We want our own home battery for people with solar on the roof: a stackable high-voltage floor unit that stands against a wall in a garage, cellar or sheltered outdoor spot and works with a separate hybrid inverter. The normal tower should give 12 kWh usable and deliver 9 kW continuously, even when nearly empty. Customers should be able to start at 7 kWh and grow to 20 kWh with identical modules and the same electronics. The inverters take 100 to 500 V DC and talk CAN over RJ45. Installers arrive with DC cables on M8 lugs and an earth on an M5 ring. Plan for 20,000 normal towers a year, at a mid-market price.

Two people must put it up with hand tools, so no single lift over 45 kg, and no cables to run between modules. The normal tower has to stay within 850 mm wide, 1,650 mm tall and 480 mm out from the wall, with everything that sticks out. Floors are bad, so give us 30 mm of levelling. It must not topple when somebody pulls on it. If a module fails, we want to swap it on site.

It needs IP55 and has to work from -10 to +50 °C. Bedrooms are often next door, so no constant noise. A finger must never reach a live part, whether the stack is half built or a connection cover is off. It must disconnect itself on a fault, and anyone must be able to switch it off by hand without opening it.

**Design reasoning**

**Cells, voltage and what two people can lift**

I start from a lithium iron phosphate cell of 3.2 V and 56 Ah, 32 x 148 x 150 mm and 1.28 kg. Eighty in series give 256 V and 80 x 3.2 x 56 = 14.3 kWh, of which I expect 13.8 kWh to be usable. At 2.5 V a cell the string is down to 200 V, so 50 A still gives 10 kW. Everything in the main path is sized for 50 A.

The lift limit decides the split. I allow about 16 kg a module for housing and fittings. Three modules of 27 cells would weigh 35 + 16 = 51 kg, which is too much. Four of 20 come to 42 kg, but one monitor chip reads sixteen cells, so each would need a second chip. Five modules of sixteen cells weigh about 37 kg each. Three modules then hold 8.3 kWh and eight hold 22 kWh, and the string spans 120 V (three empty) to 472 V (eight full). That fits the inverters, and it sets the voltage rating of the main switches and fuses.

A single row of sixteen cells with its end plates is 596 mm long. With a 106 mm shelf at each end for connector and electronics, plus walls and 35 mm covers, it reaches about 880 mm, over the limit. Two rows of eight are 324 mm long and 310 mm wide. They fit a tower body of 732 x 372 mm, with room at both ends.

**A stack that wires itself**

Each module carries a plug underneath and a socket on top, so stacking puts the modules in series. That leaves the negative pole at the bottom. Terminals down there would need an outside cable up to the electronics, so a copper link in the base sends the negative back up through a second contact in every module. All connections are then in the control unit on top.

Order of contact matters. Four 12 mm posts stand 24 mm above each joint. The earth pin overlaps its socket by 16.3 mm when seated, the power pins by 13.3 mm and the signal insert by 8.3 mm. The posts therefore guide first, earth makes next, and the interlock closes last. The connector sits off centre at (-256, 60), so a module turned round does not seat. The plug floats 1 mm on its standoffs. Live sockets lie 3.5 mm behind 7 mm holes, which a 12 mm finger cannot enter.

**Steel carries, plastic covers**

The lowest of eight modules carries 2,750 N. I let the front and rear walls take it: 1,375 N over 662 x 1.21 mm is 1.7 MPa, against about 5 MPa for buckling of a 233 mm high strip. Each module is a box of 1.21 mm DC01 steel, blanked, pierced, folded, laser welded and powder coated. At 100,000 boxes a year the press tools are justified. Posts and cover nuts sit in channel rails outside the end walls, so they do not pierce the sealed room. Moulded PC-ABS covers hide the rails.

Each end is lifted under a welded steel angle, 104 mm long and 3.04 mm thick. Half of a module, taken as 380 N, at the tip of its 24 mm leg would give about 110 MPa at the bend of a 1.52 mm sheet. DC01 can yield at 140 MPa, too little margin for a jerk; the thicker angle sees 110 x (1.52 / 3.04)² = 28 MPa. The 1.21 mm end wall behind it takes the same moment: up to 110 x (1.52 / 1.21)² = 174 MPa, beyond yield. How far the wall spreads it must be worked out, a doubler added if needed, and the result tested with jerked lifts. The plastic hand pockets only press up against these angles.

The lid closes on a 4.5 mm foam gasket, which standoffs stop at 2.8 mm. It nests under the next module's floor with 3.7 mm between them. Under the control unit, screw heads point both up and down, and two 2.2 mm heads would collide there, so the screw rows are staggered.

**Holding and cooling the cells**

Foam spacers, 3 mm free and 2 mm pressed, take up cell thickness and swelling. At 75 kPa over 144 x 142 mm they press with 1.5 kN. Two polyester straps per row hold that between hollow extruded aluminium end plates, bolted down to folded beams. The straps' creep in the warmth and the cells' swelling over life are to be tested. Laser-welded aluminium links of 24 x 1.52 mm join the poles. The tightest aluminium section is beside the M8 hole of the end terminals: 15 x 1.52 mm, or 2.2 A/mm².

I estimate 40 W lost per module at 50 A and 220 W for the tower. A fan would make noise and need openings, so heat leaves through a rubber pad into the floor and walls. A full discharge lasts about 4,000 s. Even if no heat escaped, 160 kJ into 20 kg of cells at roughly 1 kJ/kgK would warm them by 8 K. A relief valve with a 32 mm bore in the rear wall lets vent gas out; its size must be proved with a venting cell.

**Switching up to 472 V**

The control unit is a folded hood, closed from below by one mounting plate that carries nearly all the electrics, so these are built and wired on the bench. Plus runs through breaker, fuse and contactor, minus through breaker, shunt and contactor. A relay and a 47 ohm resistor charge the inverter first, with 5.4 A at 256 V and 10 A at 472 V. The breaker is a bought two-pole DC type for 63 A, 500 V and 10 kA, against an estimated fault current of 3 kA. A shunt trip lets the controller open it. Each module also has its own 100 A fuse, because its leads and contacts lie before the breaker.

The breaker sits on a saddle, so that the 6 mm square shaft to its outside handle passes over the controller board. The handle is on the rear wall near the left corner, in the 40 mm gap to the house wall.

DC cables enter through the right-hand cover. Behind it, an earthed partition stands between the installer's terminals and the switchgear. It has to pass the 320 mm opening in the hood's floor frame, which leaves 29 mm at each side, enough for a finger. Folded steel strips, welded inside the hood, narrow these gaps to 4 mm; an 11 mm slot lets the cover switch's lead through. A switch under this cover drops the contactors when it comes off. Data cables enter on the left into a closed plastic bay that shows only the data sockets.

**Floor and wall**

The base is a drawn 1.52 mm steel tray with a foot in each corner. An M24 x 2 sleeve in a welded boss gives 34 mm of travel and stops against the tray.

A free tower tips easily: 205 kg on feet 168 mm from the middle goes over at 2,011 x 168 / 1,461 = about 230 N at the top. It needs the wall. A one-piece bracket would have to be anchored inside a 40 mm gap. I split it: an angle is anchored above the top module while a drill still has room, the control unit comes down with its own brackets, and an upright M6 bolt joins each pair with 3 mm of play.

**Order of building**

Nuts and studs are pressed into the sheet parts, then the housings are welded and coated. Cell rows are pressed, strapped and joined by the contact carrier, and the links are welded. Liner, pad, plug and shelves go into the box, then the cell block, wiring, lid and covers. On site the base is levelled, and modules are stacked, locked with three screws each and strapped to the wall. Then come wall angles, control unit, hanger bolts and, last, the DC cover.

**Check against the brief**

The changes still open below are not in the model that follows. All hold up its release, the hand-cranked lift only for towers above five modules.

- Energy: met by calculation, 13.8 kWh (12 asked); 8.3 kWh with three modules (7) and 22 kWh with eight (20).
- Power: 10 kW at 200 V (9 asked). Conductor sections allow it, with 3.1 A/mm² in the 16 mm² cables; the 63 A breaker in a warm closed hood is to be tested.
- Inverter voltage: met, 120 to 472 V within 100 to 500 V. The 500 V breaker and fuses leave only 6% at eight full modules.
- Cable connections: met, with M8 terminals, an M5 earth stud and RJ45.
- Size: height and depth met, 1,461 of 1,650 mm tall with the feet fully out, about 420 of 480 mm from the wall, or 372 + 40 + 24 = 436 mm with the handle at the front. Width is 755 of 850 mm over foot pads and glands, but room for the cables' bends at both ends has to be worked out.
- Lift: met up to five modules, at most about 37 kg against 45 kg, once the end walls are shown to hold; missed above. In the tallest tower the eighth module has to be raised to about 1.8 m. From the sixth module on, installers need a hand-cranked lift that holds the module by its hand pockets, as forks underneath would be trapped. The yoke for this has still to be worked out.
- No cables between modules: met.
- Levelling: met, 34 mm (30 asked).
- Toppling: hangers to be tested with real anchors. Whenever their bolts are out, in building or for a swap, the stack stands free, so a ratchet strap holds its highest module to a wall anchor at each side; strap and anchors are to come with the base, but are not in the model yet.
- Module swap: met with hand tools, but everything above the failed module must come off first.
- IP55 and -10 to +50 °C: partly missed, for want of charging below 0 °C; the rest is to be tested, especially full current at +50 °C. There, a discharge and recharge could bring the cells to 50 + 2 x 8 = 66 °C, over their usual 60 °C, so the cooling must be worked out. Below 0 °C they must not be charged, and the model has no heater: one must be added, or the buyer asked whether charging may pause.
- Noise: met; there is no fan, only clicks from switching.
- Finger safety: partly missed. The stacking sockets are safe, but the plug pins under a lifted module can be touched; they carry one pole of that module, at most 59 V. They need insulating tips and close collars that keep a finger out. The pins must grow by the length of these tips, so that the interlock still closes last, and the socket's nose has to be reshaped to suit. With the DC cover off, the strips beside the partition leave no gap over 11 mm, less than a 12 mm finger; this must be probed. The terminals can also stay charged from the inverter, which has to be isolated first; they need finger-safe covers over bars and lugs, and these have to be worked out for lugs and cables of different sizes.
- Fault disconnection: to be tested.
- Switching off by hand: partly missed. Nothing has to be opened, and a long press of the front button also trips the breaker through the controller. The handle works without the controller, but its knob is only 16 mm from the wall and the reach is awkward beside a side wall. It must move to the front, for which breaker, shunt trip and button have to be rearranged with their leads, and then be tested with users.
- Price: not costed; parts and tools must be priced before release.

design.py (build123d, millimetres) builds the pieces and their assembly, and ends with product, the parts list, where each made piece names the folder of its shop programs. Part 1 of 5:

FILE: design.py
"""Stackable high-voltage home battery: a base, five 51.2 V modules and a control unit; 256 V, 50 A, 13.8 kWh."""

from functools import cache
from math import cos, radians, sin, tan

from build123d import *


# ---------------------------------------------------------------- Tower
WIDTH, DEPTH, CORNER_R = 732, 372, 10
FOOT_H, BASE_H, PITCH, CONTROL_H = 64, 60, 233, 172
MODULES = 5
BASE_TOP = FOOT_H + BASE_H
LEVELS = [BASE_TOP + k * PITCH for k in range(MODULES + 1)]  # the joints, from the base upward
HEIGHT = LEVELS[-1] + CONTROL_H
MODULE_WEIGHT, FULL_STACK_WEIGHT = 380, 2750  # newtons: one module, and what stands on the lowest of eight

SHEET, THICK, HEAVY, PLATE = 1.21, 1.52, 1.9, 4.76  # gauges; bends have one gauge of radius inside
WALL, ROOT_R, DRAFT, FINE_DRAFT, SHUT_OFF = 3, 0.8, 1, 0.6, 5  # mouldings
INSIDE_R = 1.2  # where two walls of a moulding meet
RIM_BREAK = 0.3  # coined on the rim that the base is carried by
INSERT_FLANGE_D, INSERT_FLANGE_T, INSERT_AF, INSERT_L, INSERT_WAIST_D, INSERT_WAIST = 16, 1.5, 13, 16, 11, (7.5, 10)  # the M8 inserts under the main current's joints, tightened to 12 N m
INSERT_WALL = 4  # of plastic all round such an insert
TIP_ROOM = 2  # under an insert, for the screw's tip
CLEAR = {3: 3.4, 4: 4.5, 5: 5.5, 6: 6.6, 8: 9}  # clearance holes by thread
COARSE = {4: 0.7, 5: 0.8, 6: 1, 8: 1.25, 12: 1.75}  # pitches
MOUNT_W, MOUNT_H = 19, 5  # self-adhesive mounts for cable ties
CLINCH = {4: (5.4, 7.9, 2), 5: (6.4, 8.7, 2), 6: (8.7, 11, 4)}  # shank, body, height
STANDOFF_D = {3: 4.2, 4: 7.1}
BLIND_NUT_HOLE, BLIND_NUT_D, BLIND_NUT_H = 8, 10, 11  # closed at the back, like the standoffs in outer walls, so that no water passes
BLIND_THREAD = {"Plug standoff": 5.5, "Cover standoff": 9.5, "Bracket nut": 7}
STANDOFF_H, EARTH_NUT_H, PCB = 8, 4.7, 1.6
SPRING_WASHER, FLOAT_WASHER = {4: (9, 0.8), 5: (10, 1), 8: (16, 2)}, (12, 1)  # outside, thickness
THIN_SEAL_T, THIN_SEAL_GAP = 3, 2  # the foam under small covers: free, and as fitted
DRILL_POINT = 0.3  # of the diameter
BARB_BITE = 0.2  # the interference of a signal insert's barbs in plastic

# ---------------------------------------------------------------- Module housing
COVER_DEPTH, JOINT_GAP = 35, 0.4
BOX_X, BOX_Y = WIDTH / 2 - COVER_DEPTH, DEPTH / 2  # outer faces of the steel box
ROOM_X, ROOM_Y = BOX_X - SHEET, BOX_Y - SHEET
RIM, LEDGE = 9, 26  # the walls' lower and upper flanges; the strapped cell block is lowered between the ledges
SEAM_GAP = 0.2  # the most that a laser seam has to bridge
FLOOR_Z, FLOOR_FLANGE = 7.7, 16  # the lid below nests under the floor
FLOOR_TOP = FLOOR_Z + SHEET
LID_L, LID_W, GASKET_W, GASKET_T = 657, 352, 16, 4.5
LID_STOP = 4  # standoffs limit the gasket's squeeze
LID_GAP = LID_STOP - SHEET
LID_TOP = LID_GAP + SHEET
LID_SCREW_PITCH, LID_END_PITCH, LID_STAGGER = 120, 112, 6  # staggered, so that the heads under the control unit miss those on the lid
LID_SCREW_X, LID_SCREW_Y = (LID_L - GASKET_W) / 2, (LID_W - GASKET_W) / 2
LID_ROW = [LID_STAGGER + k * LID_SCREW_PITCH / 2 for k in range(-5, 6, 2)]
LID_END_ROW = [LID_STAGGER + k * LID_END_PITCH / 2 for k in (-1, 1)]
LID_SCREWS = [(s * x, s * LID_SCREW_Y) for s in (1, -1) for x in LID_ROW] + [(s * LID_SCREW_X, s * y) for s in (1, -1) for y in LID_END_ROW]
BEAD_L, BEAD_W, BEAD_R, BEAD_H, BEAD_X, BEAD_PITCH = 190, 16, 6, 2, 110, 100
BEADS = [(x, k * BEAD_PITCH) for x in (-BEAD_X, BEAD_X) for k in (-1, 0, 1)]
VALVE_THREAD, VALVE_THREAD_L, VALVE_BORE, VALVE_X, VALVE_Z = 40, 10, 32, 220, 150  # lets vent gas out at the rear
EARTH_STUDS = [(-130, 105), (-130, 150)]  # for the plug and for the socket
LID_STUD, LID_BOND_STUD = (290, -125), (-125, 185)  # the lid's earth lead hangs in a service loop to the right end wall

# Places on an end are (across, up), seen from outside; depths count outward from the end wall.
RAIL_L, RAIL_W, RAIL_H = 344, 29, 22
POST_D, POST_HOLE, POST_H, POST_CROSS_HOLE = 12, 13, 24, 6.5
POST_HEAD_D, POST_HEAD_H, POST_TIP_D, POST_TIP_L = 18, 4, 7, 5.5
RIGHT_SCREW_Y, RIGHT_SCREW_Z, RIGHT_SINK = 118, 13.5, 0.6
LEFT_SCREW_Y, LEFT_SCREW_Z = 147, 9
RIGHT_SCREWS = [(s * RIGHT_SCREW_Y, z) for z in (RIGHT_SCREW_Z, PITCH - RIGHT_SCREW_Z) for s in (-1, 1)]
LEFT_LOW = [(s * LEFT_SCREW_Y, LEFT_SCREW_Z) for s in (-1, 1)]
LEFT_SCREWS = LEFT_LOW + [(s * LEFT_SCREW_Y, PITCH - LEFT_SCREW_Z) for s in (-1, 0, 1)]
LOCK_AT = (0, LEFT_SCREW_Z)
POSTS = [(a * (BOX_X + RAIL_W / 2), b * RIGHT_SCREW_Y) for a in (1, -1) for b in (-1, 1)]
TONGUE_W, TONGUE_H, TONGUE_R, TONGUE_PLAY = 246, 15, 3, 0.2
SEAM_Y, SEAM_W, SEAM_DEPTH = 153, 1.8, 0.8
RIB_T, RIB_H, COVER_RIB_Y, COVER_RIB_Z = 1.8, 8, 85, 50
HANDLE_W, HANDLE_H, HANDLE_R, HANDLE_Z, HANDLE_WALL, HANDLE_PROUD = 119, 50, 6, 113, 3.5, 1
HANDLE_DEPTH, HANDLE_EDGE_R, POCKET_FLOOR_R = 28, 0.9, 1.5
HANDLE_FLANGE, HANDLE_SKIRT, HANDLE_PLAY = 6, 2.2, 0.5
HANDLE_SCREW_Y, HANDLE_EAR, HANDLE_WELL_D = 70, 10, 11  # two screws under the cover hold the handle to the end wall
GRIP_W, GRIP_H, GRIP_R, GRIP_EDGE_R = 130, 36, 4, 2  # the pocket in the left cover
ANGLE_L, ANGLE_LEG, ANGLE_T = 104, 24, 3.04

# ---------------------------------------------------------------- Cell block
CELL_T, CELL_W, CELL_H, ROW_CELLS, ROW_Y = 32, 148, 150, 8, 81
POLE_D, POLE_H, POLE_Y = 16, 2.5, 55
VENT_L, VENT_W = 24, 12
SPACER_T, SPACER_GAP = 3, 2  # the foam between the cells: free, and as pressed
INSULATOR_T, LINER_T, PAD_T, PAD_GAP = 1.2, 0.5, 2.5, 2
INSULATOR_LAP, INSULATOR_PLAY, LINER_LAP = 10, 0.4, 8  # creepage from the cans to end plates, beams and floor
CELL_PITCH = CELL_T + SPACER_GAP
CELL_XS = [(k - (ROW_CELLS - 1) / 2) * CELL_PITCH for k in range(ROW_CELLS)]
GAP_XS = [x + CELL_PITCH / 2 for x in CELL_XS[:-1]]
STACK_X = CELL_XS[-1] + CELL_T / 2
PAD_X = STACK_X - INSULATOR_LAP - 1  # the thermal pad lies between the end insulators' rims
CELL_Z = FLOOR_TOP + LINER_T + PAD_GAP
CELL_TOP = CELL_Z + CELL_H
INNER_Y, OUTER_Y = ROW_Y - POLE_Y, ROW_Y + POLE_Y
END_PLATE_T, END_PLATE_H, END_PLATE_R, END_PLATE_WALL = 26, 130, 8, 2
END_PLATE_X, END_PLATE_W = STACK_X + INSULATOR_T, CELL_W + 4  # the straps pass clear of the insulators' rims
BOLT_X, BOLT_Y, BOLT_TUBE_D, BOLT_TUBE_BORE = END_PLATE_X + 15, 25, 13, 7.4
BOLT_YS = [a * ROW_Y + b * BOLT_Y for a in (-1, 1) for b in (-1, 1)]
BEAM_L, BEAM_W, BEAM_H, BEAM_FOOT = 360, 26, 16, 16
BEAM_TOP = FLOOR_TOP + BEAM_H
STRAP_W, STRAP_T, STRAP_ZS = 16, 0.8, (20, 94)
CARRIER_T, BARRIER_H, TERMINAL_TAB_END, BOLT_WINDOW = 2, 7, 13, 12
LINK_BED_T, LINK_BED_PLAY, TERMINAL_BED = 1.5, 1, 4  # the carrier is sunk under each link, which can so follow a pole that lies 1 low
TAB_PLAY = 0.8  # the carrier lies on the cells alone; the ribs under its tab meet the end plates only when a tool presses on a bolt
POLE_WINDOW = (POLE_D + 4, POLE_D + 2)  # longer along the row, where the cells' thicknesses add up
LINK_W, LINK_END, LINK_HUMP, HUMP_FOOT_X, HUMP_TOP_X, SIGHT_HOLE = 24, 11, 3, 7, 3, 4
WELD_IN = 9  # from a link's middle to where its sense lead is welded on
LINK_Z = CELL_TOP + POLE_H
TERMINAL_X = -END_PLATE_X - END_PLATE_T / 2
LANE_Y, SIGNAL_LANE_Y = 53, 110  # the harnesses run beside the vents, never over them
TIE_L, TIE_W, TIE_H, TIE_ROOF, TIE_SLOT, TIE_LAG = 10, 5, 7.4, 1.8, 4, 24
TIE_XS = [x + TIE_LAG for x in GAP_XS[::2]]
SIGNAL_TIE_XS = [-TIE_XS[-1], 0, TIE_XS[-1]]
BLOCK_MOUNTS = [(SIGNAL_LANE_Y, 120), (-36, 60)]  # on the end plates, clear of the straps: for the signals and for the minus lead
SENSOR_L, SENSOR_W, SENSOR_H, SENSOR_ALONG = 12, 6, 3, 11.5
SENSED_LINKS = {-1: (0, 4), 1: (2, 6)}  # in the front and in the rear row

# ---------------------------------------------------------------- Stacking connector
CONNECTOR_X, CONNECTOR_Y = -256, 60  # off centre: a tier turned round does not seat
SERIES_Y, RETURN_Y, EARTH_Y, SIGNAL_Y = CONTACT_YS = (-36, -12, 12, 36)
NOSE_W, NOSE_L, NOSE_R, NOSE_H, NOSE_PLAY, BODY_WALL = 28, 100, 6, 28, 0.7, 2.5
FLANGE_W, FLANGE_L, FLANGE_HOLE_Y = 52, 146, 65
SOCKET_FLANGE, PLUG_FLANGE, WELL_H, FLOAT = 4, 3, 15, 1
SEAT_D, SEAT_L, COLLAR_D, WAIST_D, WAIST = 10, 11, 13, 8.4, (2, 5)
PIN_D, PIN_L, EARTH_LEAD, SIGNAL_L, CONTACT_SETBACK = 6, 18, 3, 12, 3.5
SIGNAL_D, SIGNAL_FLAT, SIGNAL_PLAY, SIGNAL_DEPTH, KEY_W, KEY_H = 6, 2.2, 0.1, 10.5, 2.5, 2
SOCKET_TAIL, PIN_TAIL, SIGNAL_TAIL, TAIL_THREAD, TAIL_DRILL = 12, 7, 4, 10, 12
SOCKET_D, SOCKET_BORE, SOCKET_DEPTH, SOCKET_LIP = 9.2, 6.2, 18, 1.5
SOCKET_TIP = SOCKET_FLANGE + NOSE_H - CONTACT_SETBACK  # from the contact's shoulder
BAND_D, BAND_L, BAND_T, BAND_GRIP, BAND_BARS = 7, 10, 0.2, 0.15, 12
SOCKET_Z = -THICK  # the flange's top, from the joint
PLUG_Z = FLOOR_Z + STANDOFF_H - PLUG_FLANGE
SOCKET_LUG_Z = SOCKET_Z - SOCKET_FLANGE - SOCKET_TAIL
PLUG_LUG_Z = PLUG_Z + WELL_H + SEAT_L + PIN_TAIL
SEAL_W, SEAL_T = 8, 6
SHELF_L, SHELF_W, SHELF_BACK, SHELF_SIDE = 106, 164, 26, 45
SHELF_STUD_Y, SHELF_STUD_Z = 53, 14  # the studs pull at the top, and the cheeks push at the bottom
SOCKET_SHELF_Z, BOARD_SHELF_Z = PITCH + SOCKET_Z - SOCKET_FLANGE, 160
MONITOR_L, MONITOR_W, MONITOR_OUT, BOARD_MARGIN, BOARD_R, BOARD_HOLE = 70, 140, 66, 5, 2, 3.2
XA_PEG, XA_PEG_IN, JACK_PEG = (2.8, 2), 2.7, 3.25
MONITOR_SOCKETS = {ref: ((MONITOR_L / 2, y), 90) for ref, y in (("J1", 36), ("J2", -4.5), ("J3", -47))}  # the mouth on the edge, and its turn from facing -y

# ---------------------------------------------------------------- Base
TRAY_EDGE_R = 4.6  # the draw's punch radius and one gauge
BOSS_D, BOSS_H = 32, 24
FOOT_X, FOOT_Y = (WIDTH - BOSS_D) / 2 - THICK, (DEPTH - BOSS_D) / 2 - THICK
FEET = [(FOOT_X, FOOT_Y), (-FOOT_X, FOOT_Y), (-FOOT_X, -FOOT_Y), (FOOT_X, -FOOT_Y)]
SLEEVE_D, SLEEVE_PITCH, SLEEVE_L, SLEEVE_BORE = 24, 2, BASE_H - THICK, 16
FOOT_THREAD, FOOT_TRAVEL, FOOT_NUT_H = 12, 34, 6
FOOT_PAD_D, FOOT_PAD_RIM, FOOT_PAD_H, FOOT_PAD_NECK, FOOT_PAD_COVE, FOOT_RIB_T, SOLE_T = 50, 10, 18, 25, 25, 2.4, 1.5
STEM_AF, STEM_HEX, STEM_L, STEM_SPIGOT_D, STEM_SPIGOT_L = 19, 4, 22, 11, 9
STEM_NECK_D, STEM_NECK_L, SLEEVE_CHAMFER = 10.9, 2, 1.5
STIFFENER_X, PLATFORM_T = 110, 3.42
CUP_W, CUP_L, CUP_H, CUP_R, CUP_DRAFT, CUP_X, CUP_EAR_Y = 102, 158, 32, 8, 1.5, 16, 88
CUP_GASKET_W, CUP_SPACER_D = 8, 10
EARTH_STRAP_L, EARTH_STRAP_STEP, EARTH_STRAP_W, EARTH_STRAP_END = 50, 34, 12, 7

# ---------------------------------------------------------------- Control unit
CAP_DEPTH, TOP_RAIL_DROP, COVER_STANDOFF_H = 15, 3.5, 25
HOOD_X = WIDTH / 2 - CAP_DEPTH
BUTTON_X, BUTTON_Z, BUTTON_D, BUTTON_THREAD, BUTTON_CAP, BUTTON_LENS, BUTTON_TRAVEL = -258, 127, 22, 19, 18, 8, 1.5
BUTTON_L, SWITCH_L = 30, 26
STEP_W, STEP_Z0, STEP_Z1, STEP_DEPTH = 350, 23, 148, 3  # the wiring cover's shallow recess
PANEL_W, PANEL_Z0, PANEL_Z1, PANEL_DEPTH = 306, 28, 146, 18  # its gland panel
PANEL_FACE = COVER_DEPTH - PANEL_DEPTH
DC_GLAND_Y, DC_UPPER_Z, DC_LOWER_Z, GLAND_PAD, GLAND_PAD_H = 89, 116, 57, 42, 3
NUT_TRAP = (37.4, 34)  # behind the pad
WIRING_SCREW_Y, WIRING_SCREW_Z = 164, 12
WIRING_LOW = [(s * WIRING_SCREW_Y, WIRING_SCREW_Z) for s in (-1, 1)]
WIRING_HIGH = [(-WIRING_SCREW_Y, 126), (WIRING_SCREW_Y, 126), (WIRING_SCREW_Y, 89)]
COLLAR_W, COLLAR_H, COLLAR_Z = 250, 114, 86  # seals the wiring cover on the end wall
SWITCH_AT, SWITCH_THREAD, BREATHER_AT, BREATHER_D = (142, 89), 12, (-142, 89), 12
RECESS_W, RECESS_H, RECESS_R, RECESS_EDGE_R, RECESS_Z, RECESS_DEPTH = 196, 105, 2.5, 1.5, 83.5, 29  # the data cover's recess
RECESS_FACE = COVER_DEPTH - RECESS_DEPTH
DATA_SCREWS = LEFT_LOW + [(s * LEFT_SCREW_Y, CONTROL_H - TOP_RAIL_DROP - LEFT_SCREW_Z) for s in (-1, 0, 1)]
DATA_RIB_SPAN, DATA_RIB_H = 93, 22  # carry the gasket's thrust out to the screws
DATA_GLAND_Z, DATA_GLAND_PITCH, DATA_GLAND_STEP = 92, 35, 21
DATA_GLAND_GRID = {25: [(-2, 0)], 20: [(-1, 1)], 16: [(0, 0), (1, 0), (-1, -1)]}  # column and row, by thread
DATA_GLANDS = {size: [(i * DATA_GLAND_PITCH, DATA_GLAND_Z + j * DATA_GLAND_STEP) for i, j in spots] for size, spots in DATA_GLAND_GRID.items()}
GLAND_PLAY, GLAND_THREAD_L = 0.3, 12
GLAND_NUTS = {12: (17, 5), 16: (22, 5), 20: (26, 6), 25: (32, 6), 32: (41, 7), 40: (50, 7)}  # across flats, height
CAP_GASKET_T, CAP_GASKET_GAP, CAP_GASKET_W, DATA_GASKET_W = 4.5, RECESS_FACE - WALL, 10, 5
FRAME_Z = FLOOR_TOP + LID_GAP
BRACKET_X, BRACKET_Z, BRACKET_W, BRACKET_T, BRACKET_LEG, BRACKET_REACH, BRACKET_SCREWS = 160, 150, 60, 3.04, 40, 40, 32
ANCHOR_DOWN, ANCHOR_SLOT, WALL_LEG = 27, 25, 50
HANGER_OUT, HANGER_END, HANGER_PLAY, HANGER_WASHER = 21, 13, 3, (20, 2)  # the upright bolt between bracket and wall angle

# Switchgear
BREAKER_X, BREAKER_Y, BREAKER_Z = -235, -97, 54  # the middle of the rail's face, which looks up
BREAKER_W, BREAKER_H, BREAKER_SHOULDER, BREAKER_NOSE, BREAKER_NOSE_H, BREAKER_CLAMP = 36, 82, 44, 66, 45, 24
LEVER_PIVOT, LEVER_THROW, CLAMP_DEPTH = 61, 60, 6
DIN_W, DIN_H, DIN_TROUGH, DIN_L, DIN_SCREWS = 35, 7.5, 27, 85, 50
END_STOP_W, END_STOP_H, END_STOP_TOP = 6, 44, 28
SADDLE_L, SADDLE_W, SADDLE_H, SADDLE_FOOT, SADDLE_STUD = 80, 44, BREAKER_Z - DIN_H - FLOOR_TOP, 18, 11  # the bracket under the rail
TRIP_W, TRIP_CLAMPS = 18, 14  # the shunt trip, on the breaker's front side
DRIVE_W, DRIVE_TOP, DRUM_D, DRUM_COLLAR_D, DRUM_PLAY, FUNNEL_L = 18, 76, 16, 21, 0.1, 6  # the rotary drive, on its rear side
CRANK_T, PRONG_T, PRONG_ROOT, LEVER_T, LEVER_L = 4, 3, 10.5, 5, 15
SHAFT_AF, SHAFT_PLAY, SHAFT_END_PLAY, SHAFT_Z = 6, 0.05, 1.5, BREAKER_Z + LEVER_PIVOT
ROSE_W, ROSE_H, ROSE_T, ROSE_SPIGOT_D, ROSE_SPIGOT_L, ROSE_SCREWS = 40, 64, 5, 22, 6, 48
KNOB_D, KNOB_TOP, KNOB_SOCKET, ARM_L, ARM_W, ARM_T = 30, 24, 18, 70, 14, 10  # the isolator's handle, in the gap to the wall
SHAFT_Y = BREAKER_Y + BREAKER_W / 2 + CRANK_T + SHAFT_END_PLAY
SHAFT_L = BOX_Y + KNOB_SOCKET - SHAFT_Y
HUB_L, SHAFT_SCREW = 10, (4, 6)  # the handle's hub inside the hood, and its set screw
SHAFT_SCREW_Z = -ROSE_SPIGOT_L - DRUM_PLAY - HUB_L / 2
LINE_Y, FUSE_X, CONTACTOR_X, OUTPUT_X = DC_GLAND_Y, -40, 90, 220  # minus runs along the front, plus along the rear
STUD_SPAN, STUD_BASE_L, STUD_BASE_W, STUD_BASE_H, STUD_BASE_R, INSERT_PROUD = 61, 94, 34, 48, 5, 0.5
EAR_W, EAR_Y, EAR_END, FENCE_L, FENCE_T, FENCE_H, FENCE_Y = 22, 29, 7, 78, 2, 10, 14
TAG_T, BAR_W, CONTACTOR_D, CONTACTOR_POLES = 1.6, 18, 44, 24
BAR_Z = FLOOR_TOP + STUD_BASE_H + TAG_T
TAP_X, COIL_LEAD_Z, SHUNT_PADS, SHUNT_PAD_H = 42, 16, 24, 3
CONVERTER_X, CONVERTER_SPAN, CONVERTER_H, TERMINAL_SPAN, TERMINAL_PITCH, TERMINAL_H = -50, 110, 30, 70, 10, 12
TAB, TAB_H = (4.8, 0.8), 8  # for spade terminals
RELAY_X, RELAY_SPAN, RELAY_H, RELAY_TABS = 75, 48, 34, (24, 16)
AUX_FUSE_X, OUTPUT_FUSE_X, AUX_FUSE_SPAN, AUX_FUSE_H, AUX_FUSE_POLES, AUX_TAB_PITCH = 31, 151, 54, 20, 16, 10
RESISTOR_X, RESISTOR_FEET, RESISTOR_LUGS, RESISTOR_AXIS = 115, (13, 18), 70, 9
BRIDGE_X, BRIDGE_Y, BRIDGE_L, BRIDGE_W, BRIDGE_H, BRIDGE_FOOT = -212, 59, 130, 158, 72, 18
MASTER_L, MASTER_W, AERIAL_Y, AERIAL_W, AERIAL_L = 130, 140, -44, 28, 22
MASTER_SOCKETS = {"J1": ((MASTER_L / 2, 20), 90), "J2": ((-MASTER_L / 2, 54), 270), "J3": ((40, MASTER_W / 2), 180),
                  "J4": ((-28, -MASTER_W / 2), 0), "J5": ((42, -MASTER_W / 2), 0), "J10": ((-43, -MASTER_W / 2), 0)}
INVERTER_JACK, LAN_JACK = ((-59.8, 3), 12.7), ((-54.4, -19), 11.43)  # the middle and the span of an RJ45 jack's pegs
BUS_TERMINAL_Y = 28
BAY_W, BAY_H, BAY_R, BAY_FLOOR, BAY_RIM, BAY_EAR, BAY_STUD_Y = 220, 92, 6, -11, 4, 22, 123  # the closed room behind the data cover
NICHE_W, NICHE_H, NICHE_AT, NICHE_SLOPE = 150, 68, (-27.5, 88), 25  # leads on to the board's edge; its sill rises over the power leads
NICHE_FLOOR = -BOX_X - BRIDGE_X + MASTER_L / 2 + 1 + BODY_WALL
JACK_SILL, JACK_WINDOWS = 88, [(LAN_JACK[0][1], 19, 17), (INVERTER_JACK[0][1], 19, 17), (BUS_TERMINAL_Y, 26, 14)]  # place on the board, width, height
PLATE_DROP, PLATE_SHIFT = 10, 30  # the mounting plate comes in so far below and beside its place
PARTITION_X, PARTITION_W, PARTITION_H, PARTITION_FOOT, PARTITION_NOTCH = 170, 312, 159, 24, (36, 59.5)
GUARD_X, GUARD_Z, GUARD_L, GUARD_REACH, GUARD_FOOT = 169, 93, 144, 25, 15  # the strips beside the partition, by their middle height
GUARD_SLOT, GUARD_SLOT_Z, GUARD_ROOT, GUARD_RELIEF = 11, 104, 3, 8  # the slot is too narrow for a finger; the relief clears the floor frame's flange
CORRIDOR_Y = 43  # between the lines: high voltage in front, 12 V behind
CORRIDOR_MOUNTS = [(x, CORRIDOR_Y) for x in (-95, 30)] + [(x, -CORRIDOR_Y) for x in (-95, -10, 70)]
SERVICE_TIE_Z = 55  # the hood's two leads leave its walls low down, in loops that reach the board with the mounting plate right out
SWITCH_MOUNTS, MINUS_MOUNT, BUTTON_MOUNT = [(-190, 105), (-50, 105), (70, SERVICE_TIE_Z)], (-300, 5), (-195, SERVICE_TIE_Z)
TRIP_MOUNT = (-185, -70)
CONTROL_EARTHS = [(-130, CONNECTOR_Y + EARTH_Y), (255, -140), (255, 0)]  # for the stack, the hood and the installer
HOOD_EARTH = (-140, 58)


# ================================================================ Shared features
def block(length, width, r, z0, z1, draft=0, at=(0, 0)):
    """A rounded block that has its full size at z0 and narrows by the draft toward z1."""
    with BuildPart() as part:
        with BuildSketch(Plane((*at, z0), x_dir=(1, 0, 0), z_dir=(0, 0, z1 - z0))):
            RectangleRounded(length, width, r) if r else Rectangle(length, width)
        extrude(amount=abs(z1 - z0), taper=draft)
    return part.part


def turned(*profile, at=(0, 0)):
    """A body of revolution about z, from (radius, z) corners."""
    with BuildPart() as part:
        with BuildSketch(Plane((*at, 0), x_dir=(1, 0, 0), z_dir=(0, -1, 0))):
            with BuildLine():
                Polyline(*profile, close=True)
            make_face()
        revolve(axis=Axis((*at, 0), (0, 0, 1)))
    return part.part


def peg(d, z0, z1, draft=0, at=(0, 0)):
    """A round boss or core that has its full size at z0."""
    return turned((0, z0), (d / 2, z0), (d / 2 - abs(z1 - z0) * tan(radians(draft)), z1), (0, z1), at=at)


def drilled(d, z0, z1):
    """A hole from z0 to z1, with the drill's point beyond."""
    return turned((0, z0), (d / 2, z0), (d / 2, z1), (0, z1 + (DRILL_POINT if z1 > z0 else -DRILL_POINT) * d))


def insert_seat(z, at):
    """The room of a moulded-in insert M8 whose flange lies at z, and of the bolt's tip under it."""
    with BuildPart() as part:
        add([Pos(*at, z) * make_flanged_insert(), peg(8, z, z - INSERT_L, at=at), peg(8, z - INSERT_L, z - INSERT_L - TIP_ROOM, DRAFT, at)])
    return part.part


def insert_boss(z0, z1, at):
    """An even wall round an insert's hexagon; it has its full size at z0."""
    with BuildPart() as part:
        with BuildSketch(Plane((*at, z0), x_dir=(0, 1, 0), z_dir=(0, 0, z1 - z0))) as section:
            RegularPolygon(INSERT_AF / 2 + INSERT_WALL, 6, major_radius=False)
            fillet(section.vertices(), INSERT_WALL)
        extrude(amount=abs(z1 - z0), taper=FINE_DRAFT)
    return part.part


def roots(part, z, side=1):
    """The edges at which ribs, bosses and walls rise from a moulding's face at z; side is the way that they rise."""
    faces = part.faces()
    floors = [face for face in faces.filter_by(Plane.XY).filter_by_position(Axis.Z, z - 0.01, z + 0.01) if face.normal_at().Z * side > 0]
    rising = {edge for face in faces if (face.center().Z - z) * side > 0.01 for edge in face.edges()}
    return ShapeList(edge for face in floors for edge in face.edges() if edge in rising)


def rim_of(part, z):
    """The edges round the one pocket or wall that stands in a moulding's face at z."""
    faces = part.faces().filter_by(Plane.XY).filter_by_position(Axis.Z, z - 0.01, z + 0.01)
    return ShapeList(edge for face in faces for wire in face.inner_wires() for edge in wire.edges())


def hexagon(af, z0, z1, turn=0):
    with BuildPart() as part:
        with BuildSketch(Plane.XY.offset(z0)):
            RegularPolygon(af / 2, 6, major_radius=False, rotation=turn)
        extrude(amount=z1 - z0)
    return part.part


def holes(d, points, plane=Plane.XY, reach=10):
    """Punches through a sheet that lies on the plane."""
    with BuildPart() as part:
        with BuildSketch(plane):
            with Locations(*points):
                Circle(d / 2)
        extrude(amount=reach, both=True)
    return part.part


def countersinks(d, points, face, sink=0):
    """Seats for ISO 10642 screws whose heads lie sink under the face."""
    head, bore, top = 1.12 * d, CLEAR[d] / 2, face - sink
    return [turned((0, face + 1), (head, face + 1), (head, top), (bore, top - head + bore), (bore, face - 10), (0, face - 10), at=p) for p in points]


def cut(*tools):
    add(tools, mode=Mode.SUBTRACT)


def folded(plane, middle_line, t, length):
    """Bent sheet: its middle line lies in the plane, and it runs half the length to each side."""
    with BuildPart() as part:
        with BuildSketch(plane):
            with BuildLine():
                FilletPolyline(*middle_line, radius=1.5 * t)
            trace(line_width=t)
        extrude(amount=length / 2, both=True)
    return part.part


def flat_ring(length, width, band, r, t):
    """A die-cut gasket by its outer sizes."""
    with BuildPart() as part:
        with BuildSketch():
            RectangleRounded(length, width, r)
            RectangleRounded(length - 2 * band, width - 2 * band, max(r - band, 2), mode=Mode.SUBTRACT)
        extrude(amount=t)
    return part.part


def pair(x=0, y=0, about=(0, 0)):
    return [(about[0] - x, about[1] - y), (about[0] + x, about[1] + y)]


def tie_tunnel(at):
    """The steel that rises through the contact carrier and forms the tunnel under a tie bridge."""
    top = TIE_H - TIE_ROOF
    lean = 2 * top * tan(radians(SHUT_OFF))
    return block(TIE_SLOT + lean, TIE_W + lean + 0.4, 0, 0, top, SHUT_OFF, at)


def corners(length, width, about=(0, 0)):
    return [(about[0] + a * length / 2, about[1] + b * width / 2) for a in (-1, 1) for b in (-1, 1)]


CONNECTOR = (CONNECTOR_X, CONNECTOR_Y)
FLANGE_HOLES = pair(y=FLANGE_HOLE_Y, about=CONNECTOR)
# The boards' connectors, and the net on each pin from 1 on. Tn is the tap above cell n; each thermistor has a pair.
MONITOR_PINS = {
    "J1": ["GND", "NTC2", "GND", "NTC1", *(f"T{ROW_CELLS - k}" for k in range(ROW_CELLS + 1)), "GND"],
    "J2": ["PACK", *(f"T{2 * ROW_CELLS - k}" for k in range(ROW_CELLS)), "GND", "NTC4", "GND", "NTC3"],
    "J3": ["DOWN_N", "DOWN_P", "UP_N", "UP_P"],
}
MASTER_PINS = {
    "J1": ["+12V_IN", "GND", "+12V_COIL", "PLUS_COIL", "+12V_COIL", "MINUS_COIL", "+12V_COIL", "PRECHARGE_COIL"],
    "J2": ["CHAIN_P", "CHAIN_N", "LOOP_OUT", "LOOP_BACK"],
    "J3": ["LOOP_BACK", "GND"],
    "J4": ["BUTTON", "GND", "+12V_LIGHT", "WHITE", "BLUE"],
    "J5": ["GND_HV", "SHUNT_N", "SHUNT_P"],
    "J6": ["FUSED+", None, "OUT+", None, "OUT-"],
    "J10": ["+12V", "TRIP_COIL"],
}
MONITOR_HOLES = corners(MONITOR_L - 2 * BOARD_MARGIN, MONITOR_W - 2 * BOARD_MARGIN)
MASTER_HOLES = corners(MASTER_L - 2 * BOARD_MARGIN, MASTER_W - 2 * BOARD_MARGIN)
HANDLE_SCREWS = pair(HANDLE_SCREW_Y, about=(0, HANDLE_Z))
SOCKET_SHELF_STUDS = pair(SHELF_STUD_Y, about=(-CONNECTOR_Y, SOCKET_SHELF_Z - SHELF_STUD_Z))
BOARD_SHELF_STUDS = pair(SHELF_STUD_Y, about=(0, BOARD_SHELF_Z - SHELF_STUD_Z))
TIES = [(x, side * LANE_Y) for side in (-1, 1) for x in TIE_XS] + [(x, SIGNAL_LANE_Y) for x in SIGNAL_TIE_XS]
LINKS = [(x, s * (INNER_Y if k % 2 else OUTER_Y)) for s in (-1, 1) for k, x in enumerate(GAP_XS)]
BLOCK_TERMINALS = pair(y=INNER_Y, about=(TERMINAL_X, 0))  # minus in front, plus behind
FUSED_TERMINAL = (TERMINAL_X, INNER_Y + STUD_SPAN)
CARRIER_SEATS = [(p, POLE_H) for p in BLOCK_TERMINALS] + [(FUSED_TERMINAL, POLE_H + THICK)]  # each insert, and its top over the cells
CUP_STUDS = pair(y=CUP_EAR_Y, about=(CONNECTOR_X + CUP_X, CONNECTOR_Y))
STRAP_STUD = (CONNECTOR_X + EARTH_STRAP_L, CONNECTOR_Y + EARTH_Y)
BASE_STUDS = [*FLANGE_HOLES, STRAP_STUD, *CUP_STUDS]
BRACKET_HOLES = [p for x in (-BRACKET_X, BRACKET_X) for p in pair(BRACKET_SCREWS / 2, about=(x, BRACKET_Z - BRACKET_LEG / 2))]
ROSE_HOLES = pair(y=ROSE_SCREWS / 2)
BREAKER_FEET = pair(y=SADDLE_L / 2 + SADDLE_STUD)
PARTITION_FEET = pair(y=50, about=(14, 0))
BAY_STUDS = pair(BAY_STUD_Y, about=(0, RECESS_Z))
FUSE_TABS = {pole: [(pole * AUX_FUSE_POLES / 2, pole * (1.5 - k) * AUX_TAB_PITCH) for k in range(4)] for pole in (1, -1)}  # one in, three out
BRIDGE_FEET = corners(BRIDGE_L - 20, BRIDGE_W + BRIDGE_FOOT + 2)
UNIT_FEET = {  # the studs under each unit on the mounting plate, and the thickness of its feet
    "Stud base": ([p for x in (FUSE_X, OUTPUT_X) for y in (-LINE_Y, LINE_Y) for p in pair(y=EAR_Y, about=(x, y))], WALL),
    "Contactor": ([p for y in (-LINE_Y, LINE_Y) for p in pair(y=EAR_Y, about=(CONTACTOR_X, y))], WALL),
    "Converter": (pair(CONVERTER_SPAN / 2, about=(CONVERTER_X, 0)), WALL),
    "Precharge relay": (pair(y=RELAY_SPAN / 2, about=(RELAY_X, 0)), WALL),
    "Auxiliary fuse": (pair(y=AUX_FUSE_SPAN / 2, about=(AUX_FUSE_X, 0)), WALL),
    "Output fuse": (pair(y=AUX_FUSE_SPAN / 2, about=(OUTPUT_FUSE_X, 0)), WALL),
    "Precharge resistor": (pair(*RESISTOR_FEET, about=(RESISTOR_X, 0)), WALL),
    "Breaker bracket": ([(BREAKER_X + x, BREAKER_Y + y) for x, y in BREAKER_FEET], HEAVY),
    "Partition": ([(PARTITION_X + x, y) for x, y in PARTITION_FEET], THICK),
    "Board bridge": ([(BRIDGE_X + x, BRIDGE_Y + y) for x, y in BRIDGE_FEET], SHEET),
}
PLATE_STUDS = [p for points, _ in UNIT_FEET.values() for p in points]


def nose_window(play, at=CONNECTOR):
    """The opening in a sheet through which the socket's nose passes."""
    return block(NOSE_W + 2 * play, NOSE_L + 2 * play, NOSE_R + play, -10, 10, at=at)


# ================================================================ Base
def make_base_tray():
    with BuildPart() as part:
        with BuildSketch():
            RectangleRounded(WIDTH, DEPTH, CORNER_R)
        extrude(amount=-BASE_H)
        fillet(part.edges().group_by(Axis.Z)[-1], TRAY_EDGE_R)
        offset(amount=-THICK, openings=part.faces().sort_by(Axis.Z)[0])
        chamfer(part.edges().group_by(Axis.Z)[0], RIM_BREAK)
        cut(nose_window(NOSE_PLAY), holes(POST_HOLE, POSTS), holes(4, BASE_STUDS))
    return part.part


def make_base_tongue():
    with BuildPart() as part:
        with BuildSketch() as outline:
            Rectangle(TONGUE_W, TONGUE_H, align=(Align.CENTER, Align.MIN))
            fillet(outline.vertices().group_by(Axis.Y)[-1], TONGUE_R)
        extrude(amount=PLATE)
        cut(*countersinks(4, [LOCK_AT], PLATE))
    return part.part


def make_platform():
    """Seam welded on; raises the base's seal to about the height of a module's lid"""
    with BuildPart() as part:
        add(block(FLANGE_W + 4, FLANGE_L, 8, 0, PLATFORM_T))
        cut(nose_window(NOSE_PLAY, (0, 0)))
    return part.part


def make_foot_boss():
    """Welded into a corner of the tray, against both walls"""
    with BuildPart() as part:
        add(peg(BOSS_D, 0, BOSS_H))
        cut(peg(SLEEVE_D, 0, BOSS_H))
        chamfer(part.edges().filter_by(GeomType.CIRCLE), 0.5)
    return part.part


def make_foot_sleeve():
    """Threaded outside: it screws into the boss until it meets the tray."""
    with BuildPart() as part:
        add(peg(SLEEVE_D, 0, SLEEVE_L))
        chamfer(part.edges().filter_by(GeomType.CIRCLE), SLEEVE_CHAMFER)
        cut(peg(FOOT_THREAD, 0, STEM_L), drilled(SLEEVE_BORE, SLEEVE_L, STEM_L))
    return part.part


def make_foot_stem():
    """The pad is moulded round its knurled spigot; the thread is rolled up from the neck's diameter."""
    with BuildPart() as part:
        add([peg(STEM_SPIGOT_D, 0, -STEM_SPIGOT_L), hexagon(STEM_AF, 0, STEM_HEX)])
        add([peg(STEM_NECK_D, STEM_HEX, STEM_HEX + STEM_NECK_L), peg(FOOT_THREAD, STEM_HEX + STEM_NECK_L, STEM_HEX + STEM_L)])
        ends = part.edges().filter_by(GeomType.CIRCLE).sort_by(Axis.Z)
        chamfer([ends[0], ends[-1]], 1)
    return part.part


def make_foot_pad():
    r, neck, hub = FOOT_PAD_D / 2, FOOT_PAD_NECK / 2, STEM_SPIGOT_D / 2 + WALL
    floor = FOOT_PAD_H - STEM_SPIGOT_L
    with BuildPart() as pockets:  # cored from below between six ribs
        add(turned((hub - 0.3, SOLE_T), (r - WALL, SOLE_T), (r - WALL - 0.2, FOOT_PAD_RIM - 1.5), (neck + 1, FOOT_PAD_RIM + 2), (neck - 2, FOOT_PAD_H - WALL), (hub, FOOT_PAD_H - WALL)))
        with PolarLocations(0, 3, angular_range=180):
            cut(block(FOOT_PAD_D, FOOT_RIB_T, 0, FOOT_PAD_H, 0, FINE_DRAFT))
    with BuildPart() as part:
        with BuildSketch(Plane.XZ) as section:
            with BuildLine():
                Polyline((neck, FOOT_PAD_H), (0, FOOT_PAD_H), (0, SOLE_T), (r, SOLE_T), (r - 0.2, FOOT_PAD_RIM + 1))
                RadiusArc((r - 0.2, FOOT_PAD_RIM + 1), (neck, FOOT_PAD_H), FOOT_PAD_COVE)
            make_face()
            fillet(section.vertices().sort_by(Axis.X)[-2], 2)
        revolve(axis=Axis.Z)
        cut(pockets.part, Pos(0, 0, FOOT_PAD_H) * make_foot_stem(), peg(STEM_SPIGOT_D, SOLE_T, floor - WALL, DRAFT))
    return part.part


def make_foot_sole():
    return peg(FOOT_PAD_D - 1, 0, SOLE_T)


def flat_bar(*bolts, tap=False):
    """A tinned copper bar along x with a hole for each (x, thread); a tap is a clinch nut for the thin leads."""
    start, end = bolts[0][0] - bolts[0][1] - 3, bolts[-1][0] + bolts[-1][1] + 3
    with BuildPart() as part:
        add(block(end - start, BAR_W, 3, 0, HEAVY, at=((start + end) / 2, 0)))
        cut(*[holes(CLEAR[thread], [(x, 0)]) for x, thread in bolts])
        if tap:
            cut(holes(CLINCH[4][0], [(TAP_X, 0)]))
    return part.part


def make_bridge_link():
    """Joins the string's minus to the return"""
    return flat_bar((0, 5), (RETURN_Y - SERIES_Y, 5))


def make_earth_strap():
    """From the base's earth contact up to the tray"""
    low, high = -SHEET / 2, SOCKET_FLANGE + SOCKET_TAIL - SHEET / 2
    with BuildPart() as part:
        add(folded(Plane.XZ, [(-EARTH_STRAP_END, low), (EARTH_STRAP_STEP, low), (EARTH_STRAP_STEP, high), (EARTH_STRAP_L + EARTH_STRAP_END, high)], SHEET, EARTH_STRAP_W))
        cut(holes(CLEAR[5], [(0, 0)]), holes(CLEAR[5], [(EARTH_STRAP_L, 0)], Plane.XY.offset(high)))
    return part.part


def make_bridge_cover():
    """Keeps fingers and water from the link under the base; spacers on its ears limit the gasket's squeeze"""
    with BuildPart() as part:
        add(block(CUP_W, CUP_L, CUP_R, 0, -CUP_H, CUP_DRAFT))
        fillet(part.edges().group_by(Axis.Z)[0], POCKET_FLOOR_R + BODY_WALL)
        add(block(EAR_W, 2 * (CUP_EAR_Y + CUP_R), 6, 0, -BODY_WALL, DRAFT))
        add([peg(CUP_SPACER_D, 0, THIN_SEAL_GAP, DRAFT, p) for p in pair(y=CUP_EAR_Y)])
        cut(block(CUP_W - 2 * BODY_WALL, CUP_L - 2 * BODY_WALL, CUP_R - BODY_WALL, 0, BODY_WALL - CUP_H, CUP_DRAFT), holes(CLEAR[5], pair(y=CUP_EAR_Y)))
        fillet(roots(part, BODY_WALL - CUP_H), POCKET_FLOOR_R)
    return part.part


def make_bridge_gasket():
    grown = CUP_GASKET_W - BODY_WALL
    return flat_ring(CUP_W + grown, CUP_L + grown, CUP_GASKET_W, CUP_R + grown / 2, THIN_SEAL_T)


# ================================================================ Module housing
def make_side_wall():
    """The outer face is y = 0, and both flanges turn inward."""
    half = SHEET / 2
    with BuildPart() as part:
        add(folded(Plane.YZ, [(-RIM, half), (-half, half), (-half, PITCH - half), (-LEDGE, PITCH - half)], SHEET, 2 * BOX_X))
        cut(holes(STANDOFF_D[4], [(x, LID_SCREW_Y - BOX_Y) for x in LID_ROW], Plane.XY.offset(PITCH)))
    return part.part


def make_rear_wall():
    with BuildPart() as part:
        add(make_side_wall())
        cut(holes(VALVE_THREAD + GLAND_PLAY, [(VALVE_X, VALVE_Z)], Plane.XZ))
    return part.part


def floor_pan():
    y, half = ROOM_Y - SHEET / 2, SHEET / 2
    return folded(Plane.YZ, [(-y, FLOOR_FLANGE), (-y, half), (y, half), (y, FLOOR_FLANGE)], SHEET, 2 * ROOM_X)


def make_floor():
    with BuildPart() as part:
        add(floor_pan())
        cut(nose_window(1.5), holes(STANDOFF_D[4], FLANGE_HOLES))
    return part.part


def bulkhead(height):
    """An end wall's plate: it fills the section between the side walls, and its outer face is z = 0."""
    with BuildPart() as part:
        with BuildSketch():
            with Locations((0, height / 2)):
                RectangleRounded(2 * ROOM_Y, height - 2 * SHEET, SHEET)
            Rectangle(2 * (BOX_Y - RIM - SEAM_GAP), RIM, align=(Align.CENTER, Align.MIN))
        extrude(amount=-SHEET)
    return part.part


def end_wall():
    """Its ledge is lanced, not relieved, so that the laser seam closes both upper corners of the box."""
    ledge_l, half, root = 2 * (BOX_Y - LEDGE - SEAM_GAP), SHEET / 2, PITCH - 2 * SHEET - SEAM_GAP
    with BuildPart() as part:
        add(bulkhead(PITCH))
        cut(block(ledge_l + 2 * SEAM_GAP, 2 * (PITCH - root), 0, -5, 5, at=(0, PITCH)))
        add(folded(Plane.YZ, [(root, -half), (PITCH - half, -half), (PITCH - half, -LEDGE)], SHEET, ledge_l))
        cut(holes(STANDOFF_D[4], [(y, LID_SCREW_X - BOX_X) for y in LID_END_ROW], Plane.XZ.offset(-PITCH)))
    return part.part


def make_right_end_wall():
    with BuildPart() as part:
        add(end_wall())
        cut(holes(5, [*BOARD_SHELF_STUDS, LID_BOND_STUD]), holes(STANDOFF_D[4], HANDLE_SCREWS))
    return part.part


def make_left_end_wall():
    with BuildPart() as part:
        add(end_wall())
        cut(holes(5, SOCKET_SHELF_STUDS + EARTH_STUDS))
    return part.part


def make_end_rail():
    """A channel along the top and bottom of each end wall, with the holes for every cover's nuts and for the posts."""
    half = THICK / 2
    face = Plane.XY.offset(RAIL_W)
    with BuildPart() as part:
        add(folded(Plane.YZ, [(RAIL_H, half), (half, half), (half, RAIL_W - half), (RAIL_H, RAIL_W - half)], THICK, RAIL_L))
        cut(holes(CLINCH[5][0], RIGHT_SCREWS[:2], face), holes(CLINCH[4][0], [*LEFT_LOW, LOCK_AT, *WIRING_LOW], face))
        cut(holes(POST_HOLE, pair(RIGHT_SCREW_Y, about=(0, RAIL_W / 2)), Plane.XZ))
    return part.part

def post_outline():
    """A welding head, a collar that centres in the rail, the shank and its lead-in, as corners for turned()."""
    r, head, fit, under = POST_D / 2, POST_HEAD_D / 2, POST_HOLE / 2 - 0.1, -THICK - POST_HEAD_H
    return [(0, under), (head - 0.5, under), (head, under + 0.5), (head, -THICK), (fit, -THICK), (fit, -0.4), (r, 0), (r, POST_H - POST_TIP_L), (POST_TIP_D / 2, POST_H), (0, POST_H)]


@cache
def make_guide_post():
    """Guides the left end of the tier above."""
    return turned(*post_outline())


@cache
def make_locating_post():
    """Guides the right end of the tier above, whose lock screw enters the cross hole; a pin of the welding jig aims that hole."""
    with BuildPart() as part:
        add(make_guide_post())
        cut(holes(POST_CROSS_HOLE, [(0, RIGHT_SCREW_Z)], Plane.YZ))
    return part.part


@cache
def make_beam():
    """Carries the end plates in a module, and stiffens the base's tray."""
    x, top = (BEAM_W - THICK) / 2, BEAM_H - THICK / 2
    with BuildPart() as part:
        add(folded(Plane.XZ, [(-x, 0), (-x, top), (x, top), (x, THICK / 2), (BEAM_W / 2 + BEAM_FOOT, THICK / 2)], THICK, BEAM_L))
        cut(holes(CLINCH[6][0], [(0, y) for y in BOLT_YS], Plane.XY.offset(BEAM_H)))
    return part.part


def make_lifting_angle():
    """The handle's roof lifts the module by this."""
    half = ANGLE_T / 2
    return folded(Plane.YZ, [(ANGLE_LEG, half), (half, half), (half, ANGLE_LEG)], ANGLE_T, ANGLE_L)


def make_lid():
    bead = (BEAD_L + 2 * BEAD_H, BEAD_W + 2 * BEAD_H, BEAD_R + BEAD_H)
    with BuildPart() as part:
        add(block(LID_L, LID_W, 4, 0, SHEET))
        add([block(*bead, 0, -BEAD_H, 45, p) for p in BEADS])
        cut(*[block(*bead, SHEET, SHEET - BEAD_H, 45, p) for p in BEADS])
        cut(nose_window(1), holes(CLEAR[4] + 0.5, LID_SCREWS), holes(5, [LID_STUD]))
    return part.part


@cache
def make_lid_gasket():
    with BuildPart() as part:
        add(flat_ring(LID_L, LID_W, GASKET_W, 4, GASKET_T))
        cut(holes(STANDOFF_D[4] + 0.4, LID_SCREWS))
    return part.part


# ================================================================ End covers
def wrap(height, depth, inset=0):
    """The plan of an end cover, with both rounded corners and drafted sides, carried through the height."""
    edge, face, rim = BOX_Y - inset, COVER_DEPTH - inset, COVER_DEPTH - depth
    lean = (face - rim) * tan(radians(FINE_DRAFT))
    with BuildPart() as part:
        with BuildSketch(Plane.XZ) as plan:
            Polygon((-edge, rim), (edge, rim), (edge - lean, face), (lean - edge, face), align=None)
            fillet(plan.vertices().group_by(Axis.Y)[-1], CORNER_R - inset)
        extrude(amount=-height)
    return part.part


def elevation(top, depth, notch=False, tongue=False):
    """The drafted upper and lower edges of an end cover, with the notch and the tongue that interlock the tiers."""
    side, slot, tab = BOX_Y + 5, TONGUE_W / 2 + 2 * JOINT_GAP, TONGUE_W / 2
    lower = [(-slot, JOINT_GAP), (-slot, TONGUE_H + JOINT_GAP), (slot, TONGUE_H + JOINT_GAP), (slot, JOINT_GAP)] if notch else []
    upper = [(tab, top), (tab, PITCH + TONGUE_H), (-tab, PITCH + TONGUE_H), (-tab, top)] if tongue else []
    with BuildPart() as part:
        with BuildSketch(Plane.XY.offset(COVER_DEPTH - depth)) as outline:
            Polygon((-side, JOINT_GAP), *lower, (side, JOINT_GAP), (side, top), *upper, (-side, top), align=None)
            if notch:
                fillet(outline.vertices().filter_by_position(Axis.X, -BOX_Y, BOX_Y), TONGUE_R)
        extrude(amount=depth + 1, taper=FINE_DRAFT)
    return part.part


def screw_bosses(d, points, face=COVER_DEPTH, seat=RAIL_W):
    """They stand behind a wall whose outside is the face, and reach down to the seat."""
    return [peg(2.6 * d, face - 1, seat, DRAFT, p) for p in points]


def cover_rib(length, at, along, height=RIB_H):
    """A drafted rib with root radii behind a cover's face."""
    with BuildPart() as part:
        with BuildSketch(Plane((*at, COVER_DEPTH - WALL), x_dir=(along[1], -along[0], 0), z_dir=(*along, 0))) as section:
            Trapezoid(RIB_T, height, 90 - DRAFT, align=(Align.CENTER, Align.MIN))
            Rectangle(RIB_H, WALL, align=(Align.CENTER, Align.MAX))
            fillet(section.vertices().sort_by_distance((0, 0, 0))[:2], ROOT_R)
        extrude(amount=length / 2, both=True)
    return part.part


def module_cover(interlocked):
    """The shell that both ends of a module share, with a frame of ribs round the handle."""
    tall = PITCH + 2 * TONGUE_H
    with BuildPart() as room:
        add(wrap(tall, COVER_DEPTH, WALL))
        cut(*[cover_rib(DEPTH, (0, z), (1, 0)) for z in (COVER_RIB_Z, PITCH - COVER_RIB_Z)])
        cut(*[cover_rib(PITCH - 2 * COVER_RIB_Z, p, (0, 1)) for p in pair(COVER_RIB_Y, about=(0, PITCH / 2))])
    with BuildPart() as part:
        add(wrap(tall, COVER_DEPTH))
        cut(room.part)
        add(elevation(PITCH - JOINT_GAP, COVER_DEPTH, interlocked, interlocked), mode=Mode.INTERSECT)
    return part.part


def make_right_cover():
    with BuildPart() as part:
        add(module_cover(interlocked=False))
        add(screw_bosses(5, RIGHT_SCREWS))
        cut(block(HANDLE_W + JOINT_GAP, HANDLE_H + JOINT_GAP, HANDLE_R + JOINT_GAP / 2, COVER_DEPTH - WALL, COVER_DEPTH, DRAFT, (0, HANDLE_Z)))
        cut(*countersinks(5, RIGHT_SCREWS, COVER_DEPTH, RIGHT_SINK))
        cut(*[block(SEAM_W, PITCH + 10, 0, COVER_DEPTH, COVER_DEPTH - SEAM_DEPTH, 15, p) for p in pair(SEAM_Y, about=(0, PITCH / 2))])
    return part.part


def make_left_cover():
    """Its pocket is moulded in; the tongue takes the lock screw of the tier above."""
    lock, grip, floor = (0, PITCH + LEFT_SCREW_Z), (0, HANDLE_Z), COVER_DEPTH - HANDLE_DEPTH
    with BuildPart() as part:
        add(module_cover(interlocked=True))
        add(block(GRIP_W + 2 * WALL, GRIP_H + 2 * WALL, GRIP_R + WALL, COVER_DEPTH - WALL, floor - WALL, DRAFT, grip))
        fillet(part.edges().filter_by_position(Axis.Z, floor - WALL - 0.1, floor - WALL + 0.1), POCKET_FLOOR_R + WALL)
        cut(block(GRIP_W, GRIP_H, GRIP_R, COVER_DEPTH, floor, DRAFT, grip))
        fillet(roots(part, floor), POCKET_FLOOR_R)
        fillet(rim_of(part, COVER_DEPTH), GRIP_EDGE_R)
        fillet(rim_of(part, COVER_DEPTH - WALL), INSIDE_R)
        add(screw_bosses(4, LEFT_SCREWS) + screw_bosses(4, [lock], seat=RAIL_W + TONGUE_PLAY))
        cut(*countersinks(4, [*LEFT_SCREWS, lock], COVER_DEPTH))
    return part.part


def make_pocket_handle():
    """Its roof lies under the lifting angle, and its flange is screwed to two standoffs of the right end wall: the cover bears none of its load."""
    flange, mouth = COVER_DEPTH - WALL - HANDLE_PLAY, COVER_DEPTH + HANDLE_PROUD
    floor, seat, screws = mouth - HANDLE_DEPTH, COVER_STANDOFF_H - SHEET, pair(HANDLE_SCREW_Y)

    def outline(grown):
        return HANDLE_W + 2 * grown, HANDLE_H + 2 * grown, HANDLE_R + grown

    with BuildPart() as part:
        add([block(*outline(0), flange, z, FINE_DRAFT) for z in (HANDLE_PLAY, mouth)])
        add(block(2 * (HANDLE_SCREW_Y + HANDLE_EAR), *outline(HANDLE_FLANGE)[1:], flange, flange - WALL, DRAFT))
        add([peg(HANDLE_WELL_D + 2 * BODY_WALL, flange, seat, DRAFT, p) for p in screws])
        cut(*[peg(HANDLE_WELL_D, flange, seat + WALL, DRAFT, p) for p in screws], holes(CLEAR[5], screws, Plane.XY.offset(seat)))
        cut(block(*outline(-HANDLE_WALL), mouth, floor, FINE_DRAFT), block(*outline(-HANDLE_SKIRT), 0, floor - WALL, DRAFT))
        fillet(part.edges().group_by(Axis.Z)[-1], HANDLE_EDGE_R)
        fillet(roots(part, flange - WALL, -1), ROOT_R)
        fillet(roots(part, floor), POCKET_FLOOR_R)
    return part.part
